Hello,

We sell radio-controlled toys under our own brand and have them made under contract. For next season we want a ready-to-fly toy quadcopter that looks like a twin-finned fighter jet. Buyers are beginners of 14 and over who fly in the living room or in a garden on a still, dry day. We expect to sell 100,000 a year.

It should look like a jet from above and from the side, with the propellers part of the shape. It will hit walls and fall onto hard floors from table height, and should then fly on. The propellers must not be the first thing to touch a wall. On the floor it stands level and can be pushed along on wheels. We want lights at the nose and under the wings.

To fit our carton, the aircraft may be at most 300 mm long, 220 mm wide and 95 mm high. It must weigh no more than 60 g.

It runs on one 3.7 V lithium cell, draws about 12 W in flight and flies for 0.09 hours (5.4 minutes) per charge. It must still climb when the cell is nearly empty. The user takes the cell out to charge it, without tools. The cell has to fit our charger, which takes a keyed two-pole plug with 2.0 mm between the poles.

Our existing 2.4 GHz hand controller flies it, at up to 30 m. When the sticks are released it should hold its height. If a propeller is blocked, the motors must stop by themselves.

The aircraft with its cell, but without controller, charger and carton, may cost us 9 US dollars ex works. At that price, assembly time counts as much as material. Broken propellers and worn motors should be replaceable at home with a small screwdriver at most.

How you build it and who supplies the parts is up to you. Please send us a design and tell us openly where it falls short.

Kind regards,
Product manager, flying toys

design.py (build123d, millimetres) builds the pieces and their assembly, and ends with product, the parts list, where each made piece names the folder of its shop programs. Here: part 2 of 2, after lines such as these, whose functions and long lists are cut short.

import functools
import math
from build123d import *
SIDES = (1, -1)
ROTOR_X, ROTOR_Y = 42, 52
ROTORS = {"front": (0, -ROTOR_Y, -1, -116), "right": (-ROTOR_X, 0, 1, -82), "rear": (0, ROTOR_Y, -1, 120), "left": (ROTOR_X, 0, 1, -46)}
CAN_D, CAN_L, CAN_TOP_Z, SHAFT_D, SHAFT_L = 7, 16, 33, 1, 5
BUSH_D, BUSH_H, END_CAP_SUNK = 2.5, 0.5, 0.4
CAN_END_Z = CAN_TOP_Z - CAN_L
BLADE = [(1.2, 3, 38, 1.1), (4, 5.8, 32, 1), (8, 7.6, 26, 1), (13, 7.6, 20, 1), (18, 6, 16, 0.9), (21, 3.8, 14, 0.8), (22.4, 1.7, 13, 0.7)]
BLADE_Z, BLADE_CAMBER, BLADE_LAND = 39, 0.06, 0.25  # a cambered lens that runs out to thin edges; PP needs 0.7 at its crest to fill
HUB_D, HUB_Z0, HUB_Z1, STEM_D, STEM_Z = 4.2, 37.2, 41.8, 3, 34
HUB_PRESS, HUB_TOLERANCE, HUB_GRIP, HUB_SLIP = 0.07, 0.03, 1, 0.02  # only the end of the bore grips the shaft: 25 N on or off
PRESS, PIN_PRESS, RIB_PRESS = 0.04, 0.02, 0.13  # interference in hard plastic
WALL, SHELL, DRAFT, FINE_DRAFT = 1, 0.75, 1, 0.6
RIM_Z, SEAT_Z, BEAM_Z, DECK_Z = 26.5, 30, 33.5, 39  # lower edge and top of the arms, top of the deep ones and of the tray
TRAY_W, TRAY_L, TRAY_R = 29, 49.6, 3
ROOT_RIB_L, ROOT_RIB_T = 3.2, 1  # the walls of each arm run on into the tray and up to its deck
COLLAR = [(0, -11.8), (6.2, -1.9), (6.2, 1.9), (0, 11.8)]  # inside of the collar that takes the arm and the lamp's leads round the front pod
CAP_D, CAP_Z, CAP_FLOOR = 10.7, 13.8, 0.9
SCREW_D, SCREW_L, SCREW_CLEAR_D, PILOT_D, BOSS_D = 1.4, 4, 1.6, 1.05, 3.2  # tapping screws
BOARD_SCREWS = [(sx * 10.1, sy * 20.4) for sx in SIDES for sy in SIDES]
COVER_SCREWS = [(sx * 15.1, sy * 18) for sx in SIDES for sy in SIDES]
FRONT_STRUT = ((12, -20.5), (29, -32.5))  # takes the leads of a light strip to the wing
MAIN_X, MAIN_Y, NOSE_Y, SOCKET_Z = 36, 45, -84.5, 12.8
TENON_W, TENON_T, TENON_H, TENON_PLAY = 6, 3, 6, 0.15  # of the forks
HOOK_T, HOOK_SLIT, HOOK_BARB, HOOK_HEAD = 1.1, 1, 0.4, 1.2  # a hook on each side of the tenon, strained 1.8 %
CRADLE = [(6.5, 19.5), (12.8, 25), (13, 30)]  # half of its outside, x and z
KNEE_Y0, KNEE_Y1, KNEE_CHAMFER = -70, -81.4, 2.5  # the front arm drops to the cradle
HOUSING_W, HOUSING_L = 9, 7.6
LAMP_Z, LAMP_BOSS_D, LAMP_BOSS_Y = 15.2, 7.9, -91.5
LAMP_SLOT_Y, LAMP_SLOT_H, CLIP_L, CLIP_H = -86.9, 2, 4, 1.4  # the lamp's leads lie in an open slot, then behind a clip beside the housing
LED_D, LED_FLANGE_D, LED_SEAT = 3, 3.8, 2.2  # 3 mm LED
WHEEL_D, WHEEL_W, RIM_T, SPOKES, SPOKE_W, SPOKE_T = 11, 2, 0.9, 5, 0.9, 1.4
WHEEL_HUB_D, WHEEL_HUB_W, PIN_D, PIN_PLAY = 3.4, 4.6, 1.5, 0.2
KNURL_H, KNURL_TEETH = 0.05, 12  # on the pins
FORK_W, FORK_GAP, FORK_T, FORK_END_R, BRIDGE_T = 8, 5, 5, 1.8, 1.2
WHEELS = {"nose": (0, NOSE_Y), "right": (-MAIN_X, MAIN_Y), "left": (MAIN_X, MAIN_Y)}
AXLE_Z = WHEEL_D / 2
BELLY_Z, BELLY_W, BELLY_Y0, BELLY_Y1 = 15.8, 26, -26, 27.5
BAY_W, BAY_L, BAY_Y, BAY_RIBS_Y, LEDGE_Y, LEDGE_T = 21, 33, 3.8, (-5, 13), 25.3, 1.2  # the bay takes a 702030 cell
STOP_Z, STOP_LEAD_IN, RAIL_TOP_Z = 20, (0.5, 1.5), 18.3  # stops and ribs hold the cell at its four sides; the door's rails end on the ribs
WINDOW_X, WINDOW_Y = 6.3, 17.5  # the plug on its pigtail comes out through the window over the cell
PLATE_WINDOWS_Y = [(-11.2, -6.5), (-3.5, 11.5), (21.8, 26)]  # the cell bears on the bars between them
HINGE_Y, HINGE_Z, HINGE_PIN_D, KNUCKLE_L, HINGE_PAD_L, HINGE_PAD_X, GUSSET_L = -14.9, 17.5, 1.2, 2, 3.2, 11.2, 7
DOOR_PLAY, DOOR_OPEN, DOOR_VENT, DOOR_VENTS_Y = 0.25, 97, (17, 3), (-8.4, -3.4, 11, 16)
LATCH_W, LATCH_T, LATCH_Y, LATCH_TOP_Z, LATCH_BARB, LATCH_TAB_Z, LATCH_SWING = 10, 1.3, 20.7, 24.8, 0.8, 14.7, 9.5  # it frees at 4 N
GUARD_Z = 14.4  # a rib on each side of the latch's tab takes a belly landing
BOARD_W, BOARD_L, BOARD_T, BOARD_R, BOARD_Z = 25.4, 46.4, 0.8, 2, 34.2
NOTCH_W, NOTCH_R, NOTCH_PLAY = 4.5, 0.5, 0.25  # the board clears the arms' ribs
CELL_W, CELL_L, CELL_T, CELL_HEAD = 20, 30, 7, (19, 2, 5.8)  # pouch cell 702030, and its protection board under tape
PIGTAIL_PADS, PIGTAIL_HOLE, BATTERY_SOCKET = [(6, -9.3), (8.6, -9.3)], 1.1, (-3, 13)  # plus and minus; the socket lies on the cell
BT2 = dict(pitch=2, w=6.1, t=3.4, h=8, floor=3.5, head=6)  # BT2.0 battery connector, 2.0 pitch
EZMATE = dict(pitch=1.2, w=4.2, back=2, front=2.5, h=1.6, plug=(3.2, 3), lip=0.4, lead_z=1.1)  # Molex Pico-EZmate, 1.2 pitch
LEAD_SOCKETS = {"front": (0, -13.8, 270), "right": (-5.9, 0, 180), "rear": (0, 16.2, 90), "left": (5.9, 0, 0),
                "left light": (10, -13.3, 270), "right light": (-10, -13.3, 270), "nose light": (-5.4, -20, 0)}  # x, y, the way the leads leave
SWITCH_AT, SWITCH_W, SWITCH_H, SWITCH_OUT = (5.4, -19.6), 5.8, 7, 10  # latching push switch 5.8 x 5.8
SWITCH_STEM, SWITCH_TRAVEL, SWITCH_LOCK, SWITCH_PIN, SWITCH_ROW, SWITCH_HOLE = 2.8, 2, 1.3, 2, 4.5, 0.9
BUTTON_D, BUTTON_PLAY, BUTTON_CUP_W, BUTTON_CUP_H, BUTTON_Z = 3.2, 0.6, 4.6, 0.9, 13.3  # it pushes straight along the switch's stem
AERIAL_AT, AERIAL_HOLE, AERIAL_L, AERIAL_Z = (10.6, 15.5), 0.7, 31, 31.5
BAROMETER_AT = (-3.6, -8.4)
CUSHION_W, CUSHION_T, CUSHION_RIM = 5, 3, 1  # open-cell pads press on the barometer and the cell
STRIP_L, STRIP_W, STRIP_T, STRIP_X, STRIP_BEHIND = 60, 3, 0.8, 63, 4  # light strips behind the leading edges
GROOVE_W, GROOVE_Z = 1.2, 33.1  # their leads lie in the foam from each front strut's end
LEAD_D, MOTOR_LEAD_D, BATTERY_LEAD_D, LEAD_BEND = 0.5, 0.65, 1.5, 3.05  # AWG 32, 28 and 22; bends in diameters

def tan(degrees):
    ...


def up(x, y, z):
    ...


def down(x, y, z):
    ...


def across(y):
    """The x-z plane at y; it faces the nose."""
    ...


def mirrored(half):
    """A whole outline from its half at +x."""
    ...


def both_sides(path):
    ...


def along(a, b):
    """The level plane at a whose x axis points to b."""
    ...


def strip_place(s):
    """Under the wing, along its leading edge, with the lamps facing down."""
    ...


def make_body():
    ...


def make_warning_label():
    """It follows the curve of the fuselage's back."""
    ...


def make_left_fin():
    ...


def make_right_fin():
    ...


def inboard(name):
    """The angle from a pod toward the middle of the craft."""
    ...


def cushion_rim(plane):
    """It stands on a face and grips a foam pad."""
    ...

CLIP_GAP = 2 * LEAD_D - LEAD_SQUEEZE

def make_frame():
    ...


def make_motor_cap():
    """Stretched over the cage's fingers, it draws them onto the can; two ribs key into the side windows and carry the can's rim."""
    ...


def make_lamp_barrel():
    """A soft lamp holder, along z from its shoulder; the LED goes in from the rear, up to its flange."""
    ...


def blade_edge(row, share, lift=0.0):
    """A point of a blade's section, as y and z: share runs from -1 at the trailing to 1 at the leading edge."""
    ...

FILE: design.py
@functools.cache
def make_propeller_ccw():
    """The origin is on the axis, level with the blades."""
    with BuildPart() as propeller:
        for row in BLADE:
            with BuildSketch(Plane.YZ.offset(row[0])):
                with BuildLine():
                    thick = row[3] / math.cos(math.radians(row[2]))
                    faces = [ThreePointArc(blade_edge(row, -1, s * BLADE_LAND / 2), blade_edge(row, 0, s * thick / 2), blade_edge(row, 1, s * BLADE_LAND / 2))
                             for s in SIDES]
                    for end in (0, 1):
                        Line(faces[0] @ end, faces[1] @ end)
                make_face()
        blade = loft()
        add(blade.rotate(Axis.Z, 180))
        with BuildSketch(Plane.XZ) as half:
            stem, low, top = STEM_Z - BLADE_Z, HUB_Z0 - BLADE_Z, HUB_Z1 - BLADE_Z
            bore, slip, floor = (SHAFT_D - HUB_PRESS) / 2, (SHAFT_D + HUB_SLIP) / 2, CAN_TOP_Z + SHAFT_L - BLADE_Z
            Polygon((slip + 0.2, stem), (STEM_D / 2, stem), (STEM_D / 2 + 0.05, low - 0.4), (HUB_D / 2, low), (HUB_D / 2, top), (0, top),
                    (0, floor), (bore, floor), (bore, floor - HUB_GRIP), (slip, floor - HUB_GRIP - 0.2), (slip, stem + 0.3), align=None)
            fillet(half.vertices().group_by(Axis.Y)[-1].sort_by(Axis.X)[-1], 1.1)
        revolve(axis=Axis.Z)
    return propeller.part


def make_propeller_cw():
    with BuildPart() as propeller:
        add(make_propeller_ccw())
        mirror(about=Plane.XZ, mode=Mode.REPLACE)
    return propeller.part


def make_wheel():
    with BuildPart() as wheel:
        with BuildSketch():
            Circle(WHEEL_D / 2)
            Circle(WHEEL_D / 2 - RIM_T, mode=Mode.SUBTRACT)
        extrude(amount=WHEEL_W / 2, both=True)
        fillet(wheel.edges().filter_by(GeomType.CIRCLE).group_by(SortBy.RADIUS)[-1], 0.4)
        with BuildSketch():
            with PolarLocations(0, SPOKES):
                Rectangle(WHEEL_D / 2 - RIM_T / 2, SPOKE_W, align=(Align.MIN, Align.CENTER))
        extrude(amount=SPOKE_T / 2, both=True)
        Cylinder(WHEEL_HUB_D / 2, WHEEL_HUB_W)
        Hole((PIN_D + PIN_PLAY) / 2)
    return wheel.part


def make_fork():
    """The origin is on the axle."""
    shoulder = SOCKET_Z - AXLE_Z
    with BuildPart() as fork:
        with BuildSketch(Plane.YZ):
            with BuildLine():
                Polyline((FORK_END_R, 0), (FORK_T / 2, shoulder), (-FORK_T / 2, shoulder), (-FORK_END_R, 0))
                ThreePointArc((-FORK_END_R, 0), (0, -FORK_END_R), (FORK_END_R, 0))
            make_face()
            Circle((PIN_D - PIN_PRESS) / 2, mode=Mode.SUBTRACT)
        extrude(amount=FORK_W / 2, both=True)
        with BuildSketch(Plane.XZ):
            RectangleRounded(FORK_GAP, 2 * (shoulder - BRIDGE_T), 0.8)
        extrude(amount=FORK_T, both=True, mode=Mode.SUBTRACT)
        with BuildSketch(Plane.XZ):
            side, catch = TENON_W / 2, shoulder + TENON_H + 0.1
            top = catch + HOOK_HEAD
            Polygon(*mirrored([(side, shoulder), (side, catch), (side + HOOK_BARB, catch), (side + HOOK_BARB, catch + 0.3), (side - 0.1, top)]), align=None)
            with Locations(*[(s * (side - HOOK_T - HOOK_SLIT / 2), top) for s in SIDES]):
                SlotOverall(2 * (top - shoulder - 0.05), HOOK_SLIT, rotation=90, mode=Mode.SUBTRACT)
            with Locations((0, catch - 0.3)):  # the tongue between the hooks ends under their barbs
                Rectangle(TENON_W - 2 * HOOK_T - HOOK_SLIT, 2 * HOOK_HEAD, align=(Align.CENTER, Align.MIN), mode=Mode.SUBTRACT)
        extrude(amount=TENON_T / 2, both=True)
    return fork.part


# ---------------------------------------------------------------- belly

CEILING_Z = RIM_Z - SHELL
BELLY_L, BELLY_MID = BELLY_Y1 - BELLY_Y0, (BELLY_Y0 + BELLY_Y1) / 2
DOOR_W, DOOR_TOP_Z = BELLY_W - 2 * SHELL - 2 * DOOR_PLAY, BELLY_Z + SHELL
KNUCKLE_R, KNUCKLE_X = HINGE_Z - BELLY_Z, HINGE_PAD_X - DOOR_PLAY - 0.1
SILL_Y = HINGE_Y - KNUCKLE_R - DOOR_PLAY  # the fixed floor ends here, and stops the open door


def cover_openings():
    """Open upward: the windows over the cell, and the rooms over the front floor and the latch's ledge."""
    with BuildPart() as room:
        with BuildSketch(up(0, (WINDOW_Y + SILL_Y) / 2 - 1, CEILING_Z)):
            RectangleRounded(2 * WINDOW_X, WINDOW_Y - SILL_Y + 2, 1.5)
        for y0, y1 in PLATE_WINDOWS_Y:
            with BuildSketch(up(0, (y0 + y1) / 2, CEILING_Z)):
                RectangleRounded(BELLY_W - 4 * SHELL, y1 - y0, 1)
        extrude(amount=SHELL)
        for y0, y1, z in ((BELLY_Y0 + SHELL, SILL_Y + 0.1, DOOR_TOP_Z), (LEDGE_Y - 0.5, BELLY_Y1 - SHELL, BELLY_Z + LEDGE_T)):
            with BuildSketch(up(0, (y0 + y1) / 2, z)):
                RectangleRounded(BELLY_W - 2 * SHELL, y1 - y0, 0.7)
            extrude(amount=RIM_Z - z, taper=-FINE_DRAFT)
    return room.part


def hinge_hole(d, x0, x1):
    with BuildPart() as hole:
        with BuildSketch(Plane.YZ.offset(x0)):
            with Locations((HINGE_Y, HINGE_Z)):
                Circle(d / 2)
        extrude(amount=x1 - x0)
    return hole.part


@functools.cache
def cell_guides():
    """Those of one side, hanging from the ceiling: a stop at each end of the cell and two ribs beside it, all with lead-ins."""
    (lead_w, lead_h), wall, draft = STOP_LEAD_IN, BELLY_W / 2 - SHELL / 2, 0.08

    def outline(face, back, end_z):
        way = math.copysign(1, back - face)
        return [(face, CEILING_Z), (face + way * draft, end_z + lead_h), (face + way * lead_w, end_z), (back - way * draft, end_z), (back, CEILING_Z)]

    with BuildPart() as guides:
        for s in SIDES:
            with BuildSketch(Plane.YZ.offset(WINDOW_X)):
                Polygon(*outline(BAY_Y + s * BAY_L / 2, BAY_Y + s * (BAY_L / 2 + WALL + 0.1), STOP_Z), align=None)
            extrude(amount=wall - WINDOW_X, dir=(1, 0, 0))
        split(bisect_by=Plane((WINDOW_X, 0, CEILING_Z), z_dir=(1, 0, tan(FINE_DRAFT))))
        for y in BAY_RIBS_Y:
            with BuildPart():
                with BuildSketch(down(wall, y, CEILING_Z)):
                    Rectangle(BELLY_W - BAY_W, SHELL + 2 * draft)
                extrude(amount=CEILING_Z - RAIL_TOP_Z, taper=FINE_DRAFT)
                with BuildSketch(across(y)):
                    Polygon(*outline(BAY_W / 2, wall, RAIL_TOP_Z), align=None)
                extrude(amount=WALL, both=True, mode=Mode.INTERSECT)
    return guides.part


@functools.cache
def make_belly_cover():
    """A plate that shuts the tray, with the battery bay hanging under it."""
    depth = CEILING_Z - BELLY_Z
    flare = 2 * depth * tan(FINE_DRAFT)
    with BuildPart() as cover:
        with BuildSketch(down(0, BELLY_MID, CEILING_Z)):
            RectangleRounded(BELLY_W + flare, BELLY_L + flare, 1.5)
        extrude(amount=depth, taper=FINE_DRAFT)
        with BuildSketch(up(0, (SILL_Y + LEDGE_Y) / 2, BELLY_Z)):
            Rectangle(BELLY_W - 2 * SHELL, LEDGE_Y - SILL_Y)
        extrude(amount=depth, taper=FINE_DRAFT, mode=Mode.SUBTRACT)
        add([cell_guides(), cell_guides().mirror(Plane.YZ)])
        reach = BELLY_W / 2 - SHELL / 2 - HINGE_PAD_X
        with BuildSketch(*[down(s * (HINGE_PAD_X + reach / 2), HINGE_Y + 0.2, CEILING_Z) for s in SIDES]):
            Rectangle(reach + flare, HINGE_PAD_L)
        extrude(amount=depth, taper=FINE_DRAFT)
        with BuildSketch(down(0, (LEDGE_Y + BELLY_Y1) / 2, BELLY_Z)):
            with GridLocations(LATCH_W + 3 * WALL, 0, 2, 1):
                RectangleRounded(WALL, BELLY_Y1 - LEDGE_Y - 0.2, 0.4)
        extrude(amount=BELLY_Z - GUARD_Z)
        with BuildSketch(Plane.XY.offset(CEILING_Z)):
            with Locations((0, BELLY_MID)):
                RectangleRounded(TRAY_W - SHELL, BELLY_L + 0.5, 2)
            with Locations(*COVER_SCREWS):
                Circle(BOSS_D / 2 + 0.3)
                Circle(SCREW_CLEAR_D / 2, mode=Mode.SUBTRACT)
        extrude(amount=SHELL)
        add(cover_openings(), mode=Mode.SUBTRACT)
        with BuildSketch(up(*SWITCH_AT, BELLY_Z)):
            Circle((BUTTON_D + BUTTON_PLAY) / 2)
        extrude(amount=SHELL, mode=Mode.SUBTRACT)
        add(hinge_hole(HINGE_PIN_D - PIN_PRESS, -BELLY_W, BELLY_W), mode=Mode.SUBTRACT)
    return cover.part


LATCH_FACE_Y = LEDGE_Y - DOOR_PLAY
CATCH_Z = BELLY_Z + LEDGE_T + DOOR_PLAY + 0.05
# The latch from the side: a U spring with a barb over the ledge and a tab for the thumb
LATCH_UNDER = [(LATCH_Y + LATCH_T, BELLY_Z), (LATCH_Y + LATCH_T + 0.1, LATCH_TOP_Z - LATCH_T), (LATCH_Y + LATCH_T + 1.15, LATCH_TOP_Z - LATCH_T),
               (LATCH_FACE_Y - LATCH_T - 0.05, LATCH_TAB_Z), (LATCH_FACE_Y - 0.05, LATCH_TAB_Z), (LATCH_FACE_Y, CATCH_Z), (LEDGE_Y + LATCH_BARB, CATCH_Z)]
LATCH_OVER = [(LEDGE_Y + LATCH_BARB, CATCH_Z + 0.4), (LATCH_FACE_Y - 0.2, CATCH_Z + 2.6), (LATCH_Y + 2 * LATCH_T + 1.15, LATCH_TOP_Z - 0.7),
              (LATCH_Y + 2 * LATCH_T + 0.45, LATCH_TOP_Z), (LATCH_Y + 0.8, LATCH_TOP_Z), (LATCH_Y + 0.1, LATCH_TOP_Z - 0.7), (LATCH_Y, BELLY_Z)]


@functools.cache
def make_battery_door():
    shoulder, rail = HINGE_Y + HINGE_PAD_L / 2 + WALL, RAIL_TOP_Z - HINGE_Z
    with BuildPart() as door:
        with BuildSketch(Plane.XY.offset(BELLY_Z)):
            Polygon(*mirrored([(KNUCKLE_X, HINGE_Y), (KNUCKLE_X, shoulder), (DOOR_W / 2, shoulder), (DOOR_W / 2, LATCH_FACE_Y),
                               (LATCH_W / 2 + 1, LATCH_FACE_Y), (LATCH_W / 2 + 1, LATCH_Y + LATCH_T)]), align=None)
            with Locations(*[(0, y) for y in DOOR_VENTS_Y]):
                SlotOverall(*DOOR_VENT, mode=Mode.SUBTRACT)
        extrude(amount=SHELL, dir=(0, 0, 1))
        for s in SIDES:
            with BuildSketch(Plane.YZ.offset(s * (KNUCKLE_X - KNUCKLE_L / 2))):
                with Locations((HINGE_Y, HINGE_Z)):
                    Circle(KNUCKLE_R)
                    Polygon((0, 0), (0, -KNUCKLE_R), (GUSSET_L, -KNUCKLE_R), (GUSSET_L, SHELL - KNUCKLE_R), (GUSSET_L - 2, rail), (0, rail), align=None)
                    Circle((HINGE_PIN_D + PIN_PLAY) / 2, mode=Mode.SUBTRACT)
            extrude(amount=KNUCKLE_L / 2, both=True)
        with BuildSketch(up(0, (shoulder + LATCH_Y) / 2, DOOR_TOP_Z)):  # rails
            with GridLocations(DOOR_W - SHELL, 0, 2, 1):
                Rectangle(SHELL, LATCH_Y - shoulder)
        with BuildSketch(up(0, (shoulder + HINGE_Y + GUSSET_L - 2) / 2, DOOR_TOP_Z)):  # ties from the gussets to the rails
            with GridLocations(DOOR_W / 2 + KNUCKLE_X - SHELL, 0, 2, 1):
                Rectangle(SHELL, HINGE_Y + GUSSET_L - 2 - shoulder)
        extrude(amount=RAIL_TOP_Z - DOOR_TOP_Z)
        add(cushion_rim(up(0, BAY_Y, DOOR_TOP_Z)))
        with BuildSketch(Plane.YZ):
            Polygon(*LATCH_UNDER, *LATCH_OVER, align=None)
        extrude(amount=LATCH_W / 2, both=True)
    return door.part


STEM_TIP_Z = BOARD_Z - SWITCH_OUT


def make_switch_cap():
    """The origin is on the tip of the switch's stem, which stands in its cup; two ribs over the bay's floor keep it there."""
    with BuildPart() as cap:
        with BuildSketch(Plane.XY.offset(-WALL)):
            RectangleRounded(BUTTON_CUP_W, BUTTON_CUP_W, 0.6)
        extrude(amount=WALL + BUTTON_CUP_H)
        with BuildSketch():
            Rectangle(SWITCH_STEM - PRESS, SWITCH_STEM - PRESS)
        extrude(amount=BUTTON_CUP_H, mode=Mode.SUBTRACT)
        chamfer(cap.faces().sort_by(Axis.Z)[-1].inner_wires()[0].edges(), 0.1)
        with BuildSketch(down(0, 0, -WALL)):
            Circle(BUTTON_D / 2 + 0.05)
        extrude(amount=STEM_TIP_Z - WALL - BUTTON_Z, taper=FINE_DRAFT)
        fillet(cap.edges().group_by(Axis.Z)[0], 0.6)
        with BuildSketch(down(0, 0, -WALL)):
            Rectangle(BUTTON_CUP_W, WALL + 0.1)
        extrude(amount=STEM_TIP_Z - WALL - DOOR_TOP_Z - DOOR_PLAY, taper=FINE_DRAFT)
    return cap.part


# ---------------------------------------------------------------- electrics

NOTCH_X, NOTCH_Y = (size / 2 - ROOT_RIB_L - NOTCH_PLAY for size in (TRAY_W, TRAY_L))


def make_flight_board():
    with BuildPart() as board:
        with BuildSketch():
            RectangleRounded(BOARD_W, BOARD_L, BOARD_R)
            with GridLocations(2 * NOTCH_X + NOTCH_W, 0, 2, 1):
                RectangleRounded(NOTCH_W, NOTCH_W, NOTCH_R, mode=Mode.SUBTRACT)
            with GridLocations(0, 2 * NOTCH_Y + NOTCH_W, 1, 2):
                RectangleRounded(NOTCH_W, NOTCH_W, NOTCH_R, mode=Mode.SUBTRACT)
            for places, d in ((BOARD_SCREWS, SCREW_CLEAR_D), (PIGTAIL_PADS, PIGTAIL_HOLE), ([AERIAL_AT], AERIAL_HOLE)):
                with Locations(*places):
                    Circle(d / 2, mode=Mode.SUBTRACT)
            with Locations(SWITCH_AT), GridLocations(SWITCH_PIN, SWITCH_ROW, 3, 2):
                Circle(SWITCH_HOLE / 2, mode=Mode.SUBTRACT)
        extrude(amount=BOARD_T)
    return board.part


def make_foam_pad():
    with BuildPart() as pad:
        with BuildSketch():
            RectangleRounded(CUSHION_W, CUSHION_W, 0.8)
        extrude(amount=CUSHION_T)
    return pad.part


def make_motor_can():
    with BuildPart() as can:
        Cylinder(CAN_D / 2, CAN_L, align=(Align.CENTER, Align.CENTER, Align.MAX))
        fillet(can.edges().group_by(Axis.Z)[-1], 0.4)
        Cylinder(BUSH_D / 2, 2 * BUSH_H)
        with Locations((0, 0, -CAN_L)):
            Cylinder(CAN_D / 2 - 0.5, 2 * END_CAP_SUNK, mode=Mode.SUBTRACT)
        with Locations((0, 0, BUSH_H)):
            Hole(SHAFT_D / 2 + 0.03, CAN_L - 1.5)
    return can.part


def make_motor_shaft():
    with BuildPart() as shaft:
        with BuildSketch(Plane.XY.offset(2.1 - CAN_L)):
            Circle(SHAFT_D / 2)
        extrude(amount=CAN_L - 2.1 + SHAFT_L)
        chamfer(shaft.edges().group_by(Axis.Z)[-1], 0.1)
    return shaft.part


def make_battery():
    """The pouch, with its protection board under tape at the -y end; the origin is in the middle of its top."""
    head_w, head_l, head_t = CELL_HEAD
    with BuildPart() as cell:
        with Locations((0, head_l / 2, -CELL_T / 2)):
            Box(CELL_W, CELL_L, CELL_T)
        fillet(cell.edges(), 1.2)
        with Locations((0, 0.75 - CELL_L / 2, -CELL_T / 2)):
            Box(head_w, head_l + 1.5, head_t)
    return cell.part


def mouth(tight=0.0):
    """The keyed opening of the battery socket, as a sketch."""
    with BuildSketch(mode=Mode.PRIVATE) as opening:
        Rectangle(BT2["w"] - 1 + tight, BT2["t"] - 1)
        with Locations((0, BT2["t"] / 2 - 0.5)):
            Rectangle(BT2["pitch"], 1)
    return opening.sketch


def make_battery_socket():
    """The origin is on its tail, where the pigtail enters."""
    with BuildPart() as housing:
        with BuildSketch():
            Rectangle(BT2["w"], BT2["t"])
        extrude(amount=BT2["h"])
        extrude(Plane.XY.offset(BT2["floor"]) * mouth(), amount=BT2["h"], mode=Mode.SUBTRACT)
    return housing.part


def make_battery_plug():
    with BuildPart() as housing:
        extrude(Plane.XY.offset(BT2["floor"]) * mouth(PRESS), amount=BT2["h"] - BT2["floor"])
        with BuildSketch(Plane.XY.offset(BT2["h"])):
            Rectangle(BT2["w"], BT2["t"])
        extrude(amount=BT2["head"])
    return housing.part


def plug_room(tight=0.0):
    """A lead plug lies in its header with its leads toward +x; the nose at the back keys it."""
    length, width = EZMATE["plug"]
    with BuildPart() as room:
        with BuildSketch(up(EZMATE["front"] - EZMATE["lip"] - length / 2, 0, 0.3)):
            Rectangle(length, width + tight)
            with Locations((-length / 2, 0)):
                Rectangle(0.8, 0.8)
        extrude(amount=EZMATE["h"] - 0.3)
    return room.part


def make_lead_socket():
    with BuildPart() as header:
        with BuildSketch(up((EZMATE["front"] - EZMATE["back"]) / 2, 0, 0)):
            Rectangle(EZMATE["front"] + EZMATE["back"], EZMATE["w"])
        extrude(amount=EZMATE["h"])
        add(plug_room(), mode=Mode.SUBTRACT)
        with Locations(*[(EZMATE["front"], s * EZMATE["pitch"] / 2, EZMATE["h"]) for s in SIDES]):  # notches for the leads
            Box(1, MOTOR_LEAD_D + 0.05, 2 * (EZMATE["h"] - EZMATE["lead_z"]) + MOTOR_LEAD_D + 0.05, mode=Mode.SUBTRACT)
    return header.part


def make_lead_plug():
    return plug_room(PRESS)


def make_switch_body():
    with BuildPart() as body:
        with Locations((0, 0, SWITCH_H / 2)):
            Box(SWITCH_W, SWITCH_W, SWITCH_H)
        chamfer(body.faces().sort_by(Axis.Z)[-1].edges(), 0.3)
        with Locations(*[(0, s * SWITCH_W / 2, SWITCH_H * 0.4) for s in (-1, 1)]):
            Box(SWITCH_W * 0.4, 0.4, 1.4, mode=Mode.SUBTRACT)  # windows where the housing snaps on its base
        with Locations((0, 0, SWITCH_H)):
            Box(SWITCH_STEM + 0.2, SWITCH_STEM + 0.2, 3, mode=Mode.SUBTRACT)
        with Locations((0, 0, SWITCH_H - 0.7)):  # room for the stem's foot, which the lip above holds in
            Box(SWITCH_STEM + 1.2, SWITCH_STEM + 1.2, SWITCH_TRAVEL + 1.2, align=(Align.CENTER, Align.CENTER, Align.MAX), mode=Mode.SUBTRACT)
        with GridLocations(SWITCH_PIN, SWITCH_ROW, 3, 2):
            with Locations((0, 0, -1.25)):
                Box(0.6, 0.3, 4.5)
    return body.part


def make_switch_lever():
    with BuildPart() as stem:
        with Locations((0, 0, SWITCH_H - 1.75)):
            Box(SWITCH_STEM + 1, SWITCH_STEM + 1, 1, align=(Align.CENTER, Align.CENTER, Align.MIN))  # foot, held under the lip
            Box(SWITCH_STEM, SWITCH_STEM, SWITCH_OUT - SWITCH_H + 1.75, align=(Align.CENTER, Align.CENTER, Align.MIN))
        chamfer(stem.faces().sort_by(Axis.Z)[-1].edges(), 0.3)
    return stem.part


def make_nose_lamp():
    with BuildPart() as lamp:
        Cylinder(LED_D / 2, 5.2, align=(Align.CENTER, Align.CENTER, Align.MIN))
        fillet(lamp.edges().group_by(Axis.Z)[-1], LED_D / 2 - 0.05)
        Cylinder(LED_FLANGE_D / 2, 1, align=(Align.CENTER, Align.CENTER, Align.MIN))
        with GridLocations(2.54, 0, 2, 1):
            Box(0.5, 0.5, 2, align=(Align.CENTER, Align.CENTER, Align.MAX))
    return lamp.part


def make_light_strip():
    with BuildPart() as strip:
        with BuildSketch():
            Rectangle(STRIP_L, STRIP_W)
        extrude(amount=STRIP_T / 2)
        with BuildSketch(Plane.XY.offset(STRIP_T / 2)):
            with GridLocations(STRIP_L / 6, 0, 6, 1):
                Rectangle(2, 1.25)
        extrude(amount=STRIP_T / 2)
    return strip.part


def pin(d, length, knurl_length):
    """A straight knurl on the end that enters last bites into the plastic."""
    with BuildPart() as dowel:
        Cylinder(d / 2, length, align=(Align.CENTER, Align.CENTER, Align.MIN))
        chamfer(dowel.edges().filter_by(GeomType.CIRCLE), 0.15)
        with BuildSketch(down(0, 0, length - 0.2)):
            with PolarLocations(d / 2 + KNURL_H - 0.15, KNURL_TEETH):
                RegularPolygon(0.15, 4)
        extrude(amount=knurl_length)
    return dowel.part


def make_axle_pin():
    return pin(PIN_D, FORK_W, 1.2)


def make_hinge_pin():
    return pin(HINGE_PIN_D, BELLY_W, 1.5)


def make_screw():
    r, head_r, head_h = SCREW_D / 2, 1.35, 1.15
    with BuildPart() as screw:
        with BuildSketch(Plane.XZ):
            Polygon((0, -SCREW_L), (0.15, -SCREW_L), (r, 0.8 * SCREW_D - SCREW_L), (r, 0), (head_r, 0), (head_r, 0.65), (head_r - 0.4, head_h), (0, head_h), align=None)
        revolve(axis=Axis.Z)
        with BuildSketch(down(0, 0, head_h)):
            Rectangle(SCREW_D, 0.35)
            Rectangle(0.35, SCREW_D)
        extrude(amount=0.6, mode=Mode.SUBTRACT)
    return screw.part


def hanging(x, y, z, turn=0):
    """The place of a part that is fitted from below."""
    return Location((x, y, z), (0, 0, turn)) * Location((0, 0, 0), (180, 0, 0))


def lead(corners, d, finish):
    """A cable along straight runs, with round bends."""
    points = [Vector(p) for p in corners]
    ways = [(b - a).normalized() for a, b in zip(points, points[1:])]
    through = [(points[0], ways[0])]
    for point, a, b in zip(points[1:], ways, ways[1:]):
        back = LEAD_BEND * d * tan(a.get_angle(b) / 2)
        through += [(point - a * back, a), (point + b * back, b)]
    through.append((points[-1], ways[-1]))
    kept = [through[0]] + [b for a, b in zip(through, through[1:]) if (b[0] - a[0]).length > 0.05]
    return {"d": d, "finish": finish, "through": [["airframe", [round(v, 2) for v in p], [round(v, 3) for v in w]] for p, w in kept]}


RUN_Z, LAMP_RUN_Z = RIM_Z + 0.55, RIM_Z + 1.8  # the leads lie in the channels at these heights
CELL_TOP_Z = CEILING_Z - 0.05
PIGTAIL_Z = CELL_TOP_Z + BT2["t"] / 2
LEAD_COLOURS = {-1: ("blue plastic", "red plastic"), 1: ("black plastic", "white plastic")}  # by hand: minus, then plus


def from_plug(name, k, run):
    """The first two corners of a lead: in its plug, and so far ahead of it. k is 1 for plus, on the left as the leads leave, and -1 for minus."""
    x, y, turn = LEAD_SOCKETS[name]
    local = up(x, y, BOARD_Z - EZMATE["lead_z"]).rotated((0, 0, turn)).from_local_coords
    return [local((EZMATE["front"] + ahead, k * EZMATE["pitch"] / 2, 0)) for ahead in (-EZMATE["lip"] - 0.1, run)]


def motor_leads(name):
    """From the plug down between the tray's ribs, along the arm, down the pod's inboard window and round in its cap to the can."""
    x, y, hand, _ = ROTORS[name]
    local = along((0, 0), (x, y)).from_local_coords
    bend = LEAD_BEND * MOTOR_LEAD_D + 0.05
    window, low = math.hypot(x, y) - CAN_D / 2 - 0.5, CAP_Z + CAP_FLOOR + 0.5
    for k, finish in zip((-1, 1), LEAD_COLOURS[hand]):
        start, side = from_plug(name, k, bend), k * (MOTOR_LEAD_D / 2 + 0.01)
        way = [(math.hypot(*LEAD_SOCKETS[name][:2]) + EZMATE["front"] + bend, RUN_Z), (window, RUN_Z), (window, low),
               (window + 2 * bend, low), (window + 2 * bend, CAN_END_Z + END_CAP_SUNK)]
        yield lead(start + [local((out, side, z)) for out, z in way], MOTOR_LEAD_D, finish)


def strip_leads(name, s):
    """From the plug out through a front strut, then in the foam's groove to the strip."""
    a, b = both_sides(FRONT_STRUT)[s < 0]
    strut, strip, bend = along(a, b).from_local_coords, strip_place(s).from_local_coords, LEAD_BEND * LEAD_D + 0.05
    end, level = math.dist(a, b) + 1.2, GROOVE_Z - 0.4
    for k, finish in zip((-1, 1), LEAD_COLOURS[1]):
        side = k * (LEAD_D / 2 + 0.01)
        way = [strut((-3, side, RUN_Z)), strut((end + side, side, RUN_Z)), strut((end, side, level)),
               strip((-STRIP_L / 2 - 3 + s * 0.7 * side, -side, -0.1)), strip((-STRIP_L / 2 - 0.3, -side, STRIP_T)), strip((-STRIP_L / 2 + 1.5, -2 * side, STRIP_T / 2 + LEAD_D / 2))]
        yield lead(from_plug(name, k, bend) + way, LEAD_D, finish)


def lamp_leads():
    """One above the other along the front arm and round its pod, side by side between the knee's ribs, down the knee,
    behind the clip and in through the slot of the lamp's seat."""
    (x, y, _), clip_x, clip_z = LEAD_SOCKETS["nose light"], (HOUSING_W + CLIP_GAP) / 2, CRADLE[0][1] - 0.6
    knee, slot, low = NOSE_Y + HOUSING_L / 2 + 0.9, LAMP_SLOT_Y - 0.6, LAMP_Z - LEAD_D / 2
    for k, finish in zip((-1, 1), LEAD_COLOURS[1]):
        o = -k * (LEAD_D / 2 + 0.01)
        start = from_plug("nose light", k, -x - EZMATE["front"])
        way = [(0, start[1].Y, o), *[(0.92 * u, -ROTOR_Y - 0.92 * v, o) for u, v in COLLAR],
               (o, KNEE_Y0 + 5, o), (o, KNEE_Y0 + 2.5, 0), (o, KNEE_Y0 - 0.5, 0), (o, KNEE_Y0 - 3, o), (0, knee + 1 - o, o)]
        way = [(u, v, LAMP_RUN_Z + w) for u, v, w in way] + [(0, knee - o, clip_z), (clip_x - o, knee - o, clip_z), (clip_x - o, slot, clip_z),
                                                             (clip_x - o, slot, low + o), (k * 1.27, slot, low + o), (k * 1.27, LAMP_BOSS_Y - LED_SEAT + 3, LAMP_Z)]
        yield lead(start + way, LEAD_D, finish)

def battery_leads():
    """The pigtail, 42 long, turns behind the socket; the cell's own leads, 27 long, loop up from its head. Cell and plugs lift clear of the bay."""
    (x, y), bend = BATTERY_SOCKET, LEAD_BEND * BATTERY_LEAD_D + 0.05
    head, exit_z = BAY_Y - (CELL_L + CELL_HEAD[1]) / 2, CELL_TOP_Z - CELL_T + 1.5
    for k, pad, finish in zip((1, -1), PIGTAIL_PADS, ("red plastic", "black plastic")):
        pole, out = x + k * BT2["pitch"] / 2, (1 - k) * (BATTERY_LEAD_D + 0.1) / 2
        lane, turn = x + BT2["pitch"] / 2 + 2 * bend + out + 0.4, y + bend + out
        yield lead([(*pad, BOARD_Z), (*pad, PIGTAIL_Z), (lane, turn, PIGTAIL_Z), (pole, turn, PIGTAIL_Z), (pole, y - 0.1, PIGTAIL_Z)], BATTERY_LEAD_D, finish)
        tab, loop = pole + math.sqrt((2 * bend) ** 2 - (PIGTAIL_Z - exit_z) ** 2), head - bend
        yield lead([(tab, head + 0.5, exit_z), (tab, loop, exit_z), (pole, loop, PIGTAIL_Z), (pole, y - BT2["h"] - BT2["head"] + 0.1, PIGTAIL_Z)], BATTERY_LEAD_D, finish)


def aerial():
    """A quarter wave, under the board across the tray's rear and along its right side."""
    x, y = AERIAL_AT
    rest = AERIAL_L - (BOARD_Z - AERIAL_Z) - 2 * x + 2 * (2 - math.pi / 2) * LEAD_BEND * LEAD_D
    return lead([(x, y, BOARD_Z), (x, y, AERIAL_Z), (-x, y, AERIAL_Z), (-x, y - rest, AERIAL_Z)], LEAD_D, "white plastic")


if __name__ == "__main__":
    can, shaft, cap, fork, wheel, axle = make_motor_can(), make_motor_shaft(), make_motor_cap(), make_fork(), make_wheel(), make_axle_pin()
    propeller_cw, propeller_ccw, strip = make_propeller_cw(), make_propeller_ccw(), make_light_strip()
    lead_socket, lead_plug, screw, foam_pad = make_lead_socket(), make_lead_plug(), make_screw(), make_foam_pad()
    assembly = Compound(children=[
        Location((0, 0, 0)) * make_frame(),  # Frame-1
        Location((0, 0, 0)) * make_body(),  # Body-1
        Location((0, 0, 0)) * make_left_fin(),  # Left fin-1
        Location((0, 0, 0)) * make_right_fin(),  # Right fin-1
        *[Location((x, y, CAN_TOP_Z)) * can for x, y, _, _ in ROTORS.values()],  # Motor can
        *[Location((x, y, CAN_TOP_Z)) * shaft for x, y, _, _ in ROTORS.values()],  # Motor shaft
        *[Location((x, y, CAP_Z), (0, 0, inboard(name))) * cap for name, (x, y, _, _) in ROTORS.items()],  # Motor cap
        *[Location((x, y, BLADE_Z), (0, 0, angle)) * propeller_cw for x, y, hand, angle in ROTORS.values() if hand < 0],  # Propeller CW
        *[Location((x, y, BLADE_Z), (0, 0, angle)) * propeller_ccw for x, y, hand, angle in ROTORS.values() if hand > 0],  # Propeller CCW
        *[Location((x, y, AXLE_Z)) * fork for x, y in WHEELS.values()],  # Fork
        *[Location((x, y, AXLE_Z), (0, 90, 0)) * wheel for x, y in WHEELS.values()],  # Wheel
        *[Location((x - FORK_W / 2, y, AXLE_Z), (0, 90, 0)) * axle for x, y in WHEELS.values()],  # Axle pin
        Location((0, LAMP_BOSS_Y, LAMP_Z), (90, 0, 0)) * make_lamp_barrel(),  # Lamp barrel-1
        Location((0, LAMP_BOSS_Y - LED_SEAT + 1, LAMP_Z), (90, 0, 0)) * make_nose_lamp(),  # Nose lamp-1
        *[strip_place(s).location * strip for s in SIDES],  # Light strip
        Location((0, 0, 0)) * make_warning_label(),  # Warning label-1
        Location((0, 0, BOARD_Z)) * make_flight_board(),  # Flight board-1
        *[place * foam_pad for place in (hanging(*BAROMETER_AT, DECK_Z - SHELL), Location((0, BAY_Y, DOOR_TOP_Z)))],  # Foam pad
        *[hanging(x, y, z) * screw for places, z in ((BOARD_SCREWS, BOARD_Z), (COVER_SCREWS, CEILING_Z)) for x, y in places],  # Screw
        *[hanging(x, y, BOARD_Z, turn) * lead_socket for x, y, turn in LEAD_SOCKETS.values()],  # Lead socket
        *[hanging(x, y, BOARD_Z, turn) * lead_plug for x, y, turn in LEAD_SOCKETS.values()],  # Lead plug
        Location((*BATTERY_SOCKET, PIGTAIL_Z), (90, 0, 0)) * make_battery_socket(),  # Battery socket-1
        Location((*BATTERY_SOCKET, PIGTAIL_Z), (90, 0, 0)) * make_battery_plug(),  # Battery plug-1
        hanging(*SWITCH_AT, BOARD_Z) * make_switch_body(),  # Switch body-1
        hanging(*SWITCH_AT, BOARD_Z) * make_switch_lever(),  # Switch lever-1
        Location((*SWITCH_AT, STEM_TIP_Z)) * make_switch_cap(),  # Switch cap-1
        Location((0, 0, 0)) * make_belly_cover(),  # Belly cover-1
        Location((0, 0, 0)) * make_battery_door(),  # Battery door-1
        Location((-BELLY_W / 2, HINGE_Y, HINGE_Z), (0, 90, 0)) * make_hinge_pin(),  # Hinge pin-1
        Location((0, BAY_Y, CELL_TOP_Z)) * make_battery(),  # Battery-1
    ])

    def copies(piece, count):
        return [f"{piece}-{k}" for k in range(1, count + 1)]

    def put(names, way, travel):
        return {"put": names, "from": way, "travel": travel}

    ABOVE, BELOW, LEFT, AHEAD = [0, 0, 1], [0, 0, -1], [1, 0, 0], [0, -1, 0]
    MOTOR = "coreless motor 7 x 16, shaft 1, 3.7 V, 46000 rpm"
    SWITCH = "PCB latching push switch 5.8 x 5.8, self-locking"
    PROPELLERS = ["Propeller CW-1", "Propeller CCW-1", "Propeller CW-2", "Propeller CCW-2"]
    CANS, SHAFTS, CAPS = copies("Motor can", 4), copies("Motor shaft", 4), copies("Motor cap", 4)
    FORKS, ROLLERS, AXLES = copies("Fork", 3), copies("Wheel", 3), copies("Axle pin", 3)
    SOCKETS, PLUGS, STRIPS = copies("Lead socket", len(LEAD_SOCKETS)), copies("Lead plug", len(LEAD_SOCKETS)), copies("Light strip", 2)
    SCREWS = copies("Screw", len(BOARD_SCREWS + COVER_SCREWS))
    LATCH_ROOT = (LATCH_Y + LATCH_T + 0.65, LATCH_TOP_Z - LATCH_T / 2)

    product = {
        "name": "Fighter-jet foam toy quadcopter",
        "yearly": 100000,
        "pieces": {
            "Body": {"folder": "body", "material": "foam", "finish": "#2b2a27 plastic"},  # body and fins are EPP of 45 g/L, with which the craft weighs 45 g
            "Left fin": {"folder": "left_fin", "material": "foam", "finish": "#2b2a27 plastic"},
            "Right fin": {"folder": "right_fin", "material": "foam", "finish": "#2b2a27 plastic"},
            "Frame": {"folder": "frame", "material": "PP", "finish": "black plastic"},
            "Belly cover": {"folder": "belly_cover", "material": "PP", "finish": "black plastic"},
            "Battery door": {"folder": "battery_door", "material": "PP", "finish": "black plastic"},
            "Switch cap": {"folder": "switch_cap", "material": "ABS", "finish": "black plastic"},
            "Motor cap": {"folder": "motor_cap", "material": "TPE", "finish": "black plastic"},
            "Lamp barrel": {"folder": "lamp_barrel", "material": "TPE", "finish": "black plastic"},
            "Fork": {"folder": "fork", "material": "ABS", "finish": "black plastic"},
            "Wheel": {"folder": "wheel", "material": "PP", "finish": "black plastic"},
            "Propeller CW": {"folder": "propeller_cw", "material": "PP", "finish": "#242426 plastic"},
            "Propeller CCW": {"folder": "propeller_ccw", "material": "PP", "finish": "#242426 plastic"},
            "Flight board": {"folder": "flight_board", "material": "FR4", "finish": "green plastic"},
            "Foam pad": {"folder": "foam_pad", "material": "foam", "finish": "dark grey plastic"},
            "Motor can": {"bought": MOTOR, "material": "steel, nickel plated", "finish": "nickel", "grams": 2.5},
            "Motor shaft": {"bought": MOTOR, "material": "stainless steel", "finish": "steel", "grams": 0.15},
            "Battery": {"bought": "lithium polymer pouch cell 702030, 3.7 V, 350 mAh, 25 C, with protection board",
                        "material": "foil pouch, lithium polymer", "finish": "silver foil", "grams": 8.9},
            "Battery socket": {"bought": "BT2.0 battery connector, male, 2 poles, 2.0 pitch, 9 A, on a pigtail of AWG 22", "material": "PA66", "finish": "white plastic", "grams": 0.12},
            "Battery plug": {"bought": "BT2.0 battery connector, female, 2 poles, 2.0 pitch, 9 A", "material": "PA66", "finish": "white plastic", "grams": 0.12},
            "Lead socket": {"bought": "Pico-EZmate header 78171-0002, 2 poles, 1.2 pitch, 3 A", "material": "LCP", "finish": "black plastic", "grams": 0.03},
            "Lead plug": {"bought": "Pico-EZmate plug 78172-0002, 2 poles, 1.2 pitch, 3 A", "material": "LCP", "finish": "black plastic", "grams": 0.02},
            "Switch body": {"bought": SWITCH, "material": "pa66", "finish": "black plastic", "grams": 0.4},
            "Switch lever": {"bought": SWITCH, "material": "pom", "finish": "white plastic", "grams": 0.05},
            "Nose lamp": {"bought": "LED 3 mm, white, 3 V, 20 mA", "material": "epoxy", "finish": "clear", "grams": 0.1},
            "Light strip": {"bought": "self-adhesive LED strip 60 x 3, 3 V, 40 mA", "material": "polyimide", "finish": "white plastic", "grams": 0.15},
            "Warning label": {"bought": "printed self-adhesive label 20 x 14, polyester film", "material": "polyester", "finish": "#e8b400 plastic", "grams": 0.05},
            "Axle pin": {"bought": "knurled axle pin 1.5 x 8", "material": "steel, nickel plated", "finish": "nickel", "grams": 0.11},
            "Hinge pin": {"bought": "knurled axle pin 1.2 x 26", "material": "steel, nickel plated", "finish": "nickel", "grams": 0.23},
            "Screw": {"bought": "TAPPING 1.4x4"},
        },
        "bodies": {
            "airframe": ["Frame-1"],
            **{f"{name} rotor": [s, p] for name, s, p in zip(ROTORS, SHAFTS, PROPELLERS)},
            **{f"{name} wheel": [w] for name, w in zip(WHEELS, ROLLERS)},
            "door": ["Battery door-1", "Foam pad-2"],
            "slider": ["Switch lever-1", "Switch cap-1"],
        },
        "joins": [
            *[[part, "Body-1", "glue"] for part in ["Left fin-1", "Right fin-1", "Warning label-1"] + STRIPS],  # with a hot melt for EPP; strips and label are self-adhesive
            ["Body-1", "Frame-1", "snap"],  # on the barbs of struts and keel; tray, legs and peg locate it
            ["Foam pad-1", "Frame-1", "press"], ["Foam pad-2", "Battery door-1", "press"], ["Battery socket-1", "Battery-1", "rests"],
            *[[part, "Frame-1", "press"] for part in CANS + CAPS + ["Lamp barrel-1"]], ["Nose lamp-1", "Lamp barrel-1", "press"],
            *[[f, "Frame-1", "snap"] for f in FORKS],
            *[[p, s, "press"] for p, s in zip(PROPELLERS, SHAFTS)],
            *[[a, f, "press"] for a, f in zip(AXLES, FORKS)],
            ["Hinge pin-1", "Belly cover-1", "press"], ["Switch cap-1", "Switch lever-1", "press"],
            *[[part, "Flight board-1", "solder"] for part in SOCKETS + ["Switch body-1"]],
            *[[p, s, "press"] for p, s in zip(PLUGS + ["Battery plug-1"], SOCKETS + ["Battery socket-1"])],  # held by their spring contacts
        ],
        "joints": [
            *[{"name": f"{name} rotor", "type": "hinge", "on": "airframe", "moves": f"{name} rotor", "at": [x, y, CAN_TOP_Z], "axis": [0, 0, hand]}
              for name, (x, y, hand, _) in ROTORS.items()],
            *[{"name": f"{name} wheel", "type": "hinge", "on": "airframe", "moves": f"{name} wheel", "at": [x, y, AXLE_Z], "axis": [1, 0, 0]}
              for name, (x, y) in WHEELS.items()],
            {"name": "door", "type": "hinge", "on": "airframe", "moves": "door", "at": [0, HINGE_Y, HINGE_Z], "axis": [-1, 0, 0], "range": [0, DOOR_OPEN],
             "after": {"latch": LATCH_SWING}, "holds_by": ["Battery door-1", "Belly cover-1"], "lifted": True},
            {"name": "switch", "type": "slide", "on": "airframe", "moves": "slider", "at": [*SWITCH_AT, STEM_TIP_Z], "axis": [0, 0, 1],
             "range": [0, SWITCH_TRAVEL], "holds_by": ["Switch lever-1", "Switch body-1"]},
        ],
        "limbs": [{"name": "latch", "of": "Battery door-1", "at": [0, *LATCH_ROOT], "axis": [-1, 0, 0], "range": [0, LATCH_SWING],
                   "box": [[-LATCH_W / 2 - 0.4, LATCH_ROOT[0], LATCH_TAB_Z - 1], [LATCH_W / 2 + 0.4, LEDGE_Y + 2, LATCH_TOP_Z + 1]]}],
        "stops": [{"joint": "door", "at": at, "between": ["Battery door-1", "Belly cover-1"]} for at in (0, DOOR_OPEN)]
        + [{"joint": "switch", "at": at, "between": ["Switch lever-1", "Switch body-1"]} for at in (0, SWITCH_TRAVEL)],
        "drives": [{"joint": f"{name} rotor", "by": [c, s], "rated": 0.0007, "peak": 0.002, "speed": 46000 * 6}
                   for name, c, s in zip(ROTORS, CANS, SHAFTS)],
        "balances": True,
        "rolls": {"along": AHEAD, "wheels": [[f"{name} wheel", w] for name, w in zip(WHEELS, ROLLERS)]},
        # Rails: the cell gives 3.7 V, 8.7 A at most, through the 9 A plug and AWG 22 leads to the four motors (1.25 A each at full throttle,
        # 1.4 A on a full cell) and the lights (0.1 A); the cell's protection board cuts a short.
        # Each motor has a low-side transistor, a diode, a 3 A plug, two AWG 28 leads along its arm, and a 30 milliohm shunt on an analogue
        # input of its own: a blocked motor draws 3 A, and the controller cuts all four when one has drawn over 2 A for 0.3 s.
        # The push switch feeds the 3.0 V regulator (30 mA) of controller, radio, gyro and barometer; switched off, every gate is pulled low.
        # A fifth transistor switches the lights. There are no brakes, encoders or stop button: the controller cuts the motors.
        "cables": [
            *[cable for name in ROTORS for cable in motor_leads(name)],
            *strip_leads("left light", 1),
            *strip_leads("right light", -1),
            *lamp_leads(),
            *battery_leads(),
            aerial(),
        ],
        "order": [  # lamp, motors and strips come with their plugs on; every lead is laid into an open slot, channel or groove
            put(["Frame-1"], ABOVE, 40),
            {"group": "lamp", "steps": [put(["Lamp barrel-1"], ABOVE, 10), put(["Nose lamp-1"], [0, 1, 0], 12)]},
            put(["@lamp"], AHEAD, 70),
            *[put([c, s], BELOW, 30) for c, s in zip(CANS, SHAFTS)],
            put(CAPS, BELOW, 10),
            put(["Foam pad-1"], BELOW, 20),
            {"group": "board", "steps": [put(["Flight board-1"], ABOVE, 10), put(SOCKETS, BELOW, 10), put(["Switch body-1", "Switch lever-1"], BELOW, 10)]},
            put(["@board"], BELOW, 30),
            put(SCREWS[:4], BELOW, 30),
            put(["Body-1"], ABOVE, 40),
            put(STRIPS, BELOW, 10),
            put(PLUGS, BELOW, 25),
            put(["Switch cap-1"], BELOW, 20),
            put(["Belly cover-1"], BELOW, 30),
            put(SCREWS[4:], BELOW, 25),
            {"group": "cell", "steps": [put(["Battery socket-1"], ABOVE, 10), put(["Battery plug-1"], AHEAD, 12), put(["Battery-1"], BELOW, 10)]},
            put(["@cell"], BELOW, 25),  # the cell is plugged to the board's pigtail outside the bay, and the plugs go in ahead of it
            {"group": "door", "steps": [put(["Battery door-1"], ABOVE, 10), put(["Foam pad-2"], ABOVE, 10)]},
            put(["@door"], BELOW, 20),
            put(["Hinge pin-1"], LEFT, 30),
            *[step for name, f, w, a in zip(WHEELS, FORKS, ROLLERS, AXLES) for step in (
                {"group": f"{name} gear", "steps": [put([f], ABOVE, 10), put([w], BELOW, 15), put([a], LEFT, 12)]}, put([f"@{name} gear"], BELOW, 15))],
            put(["Left fin-1", "Right fin-1"], ABOVE, 15),
            put(["Warning label-1"], ABOVE, 15),
            put(PROPELLERS, ABOVE, 20),
        ],
        "show": [
            {"move": {"switch": SWITCH_TRAVEL}, "seconds": 0.3},
            {"move": {"switch": SWITCH_LOCK}, "seconds": 0.2},
            {"light": True, "seconds": 0.3},
            {"move": {f"{name} rotor": 720 for name in ROTORS}, "seconds": 1.2},
            {"move": {**{f"{name} rotor": 4320 for name in ROTORS}, "roll": 120}, "seconds": 2.5, "steady": True},
            {"move": {**{f"{name} rotor": 7200 for name in ROTORS}, "roll": 0}, "seconds": 2, "steady": True},
        ],
        "tolerances": {name: {"features": [{"at": [0, 0, CAN_TOP_Z + SHAFT_L - HUB_GRIP / 2 - BLADE_Z], "d": SHAFT_D - HUB_PRESS, "size": [-HUB_TOLERANCE, HUB_TOLERANCE]}]}
                       for name in ("Propeller CW", "Propeller CCW")},
        "spec": {"size": [192, 262, 83], "grams": 53, "volts": 3.7, "watts": 12, "run_hours": 0.09},
    }
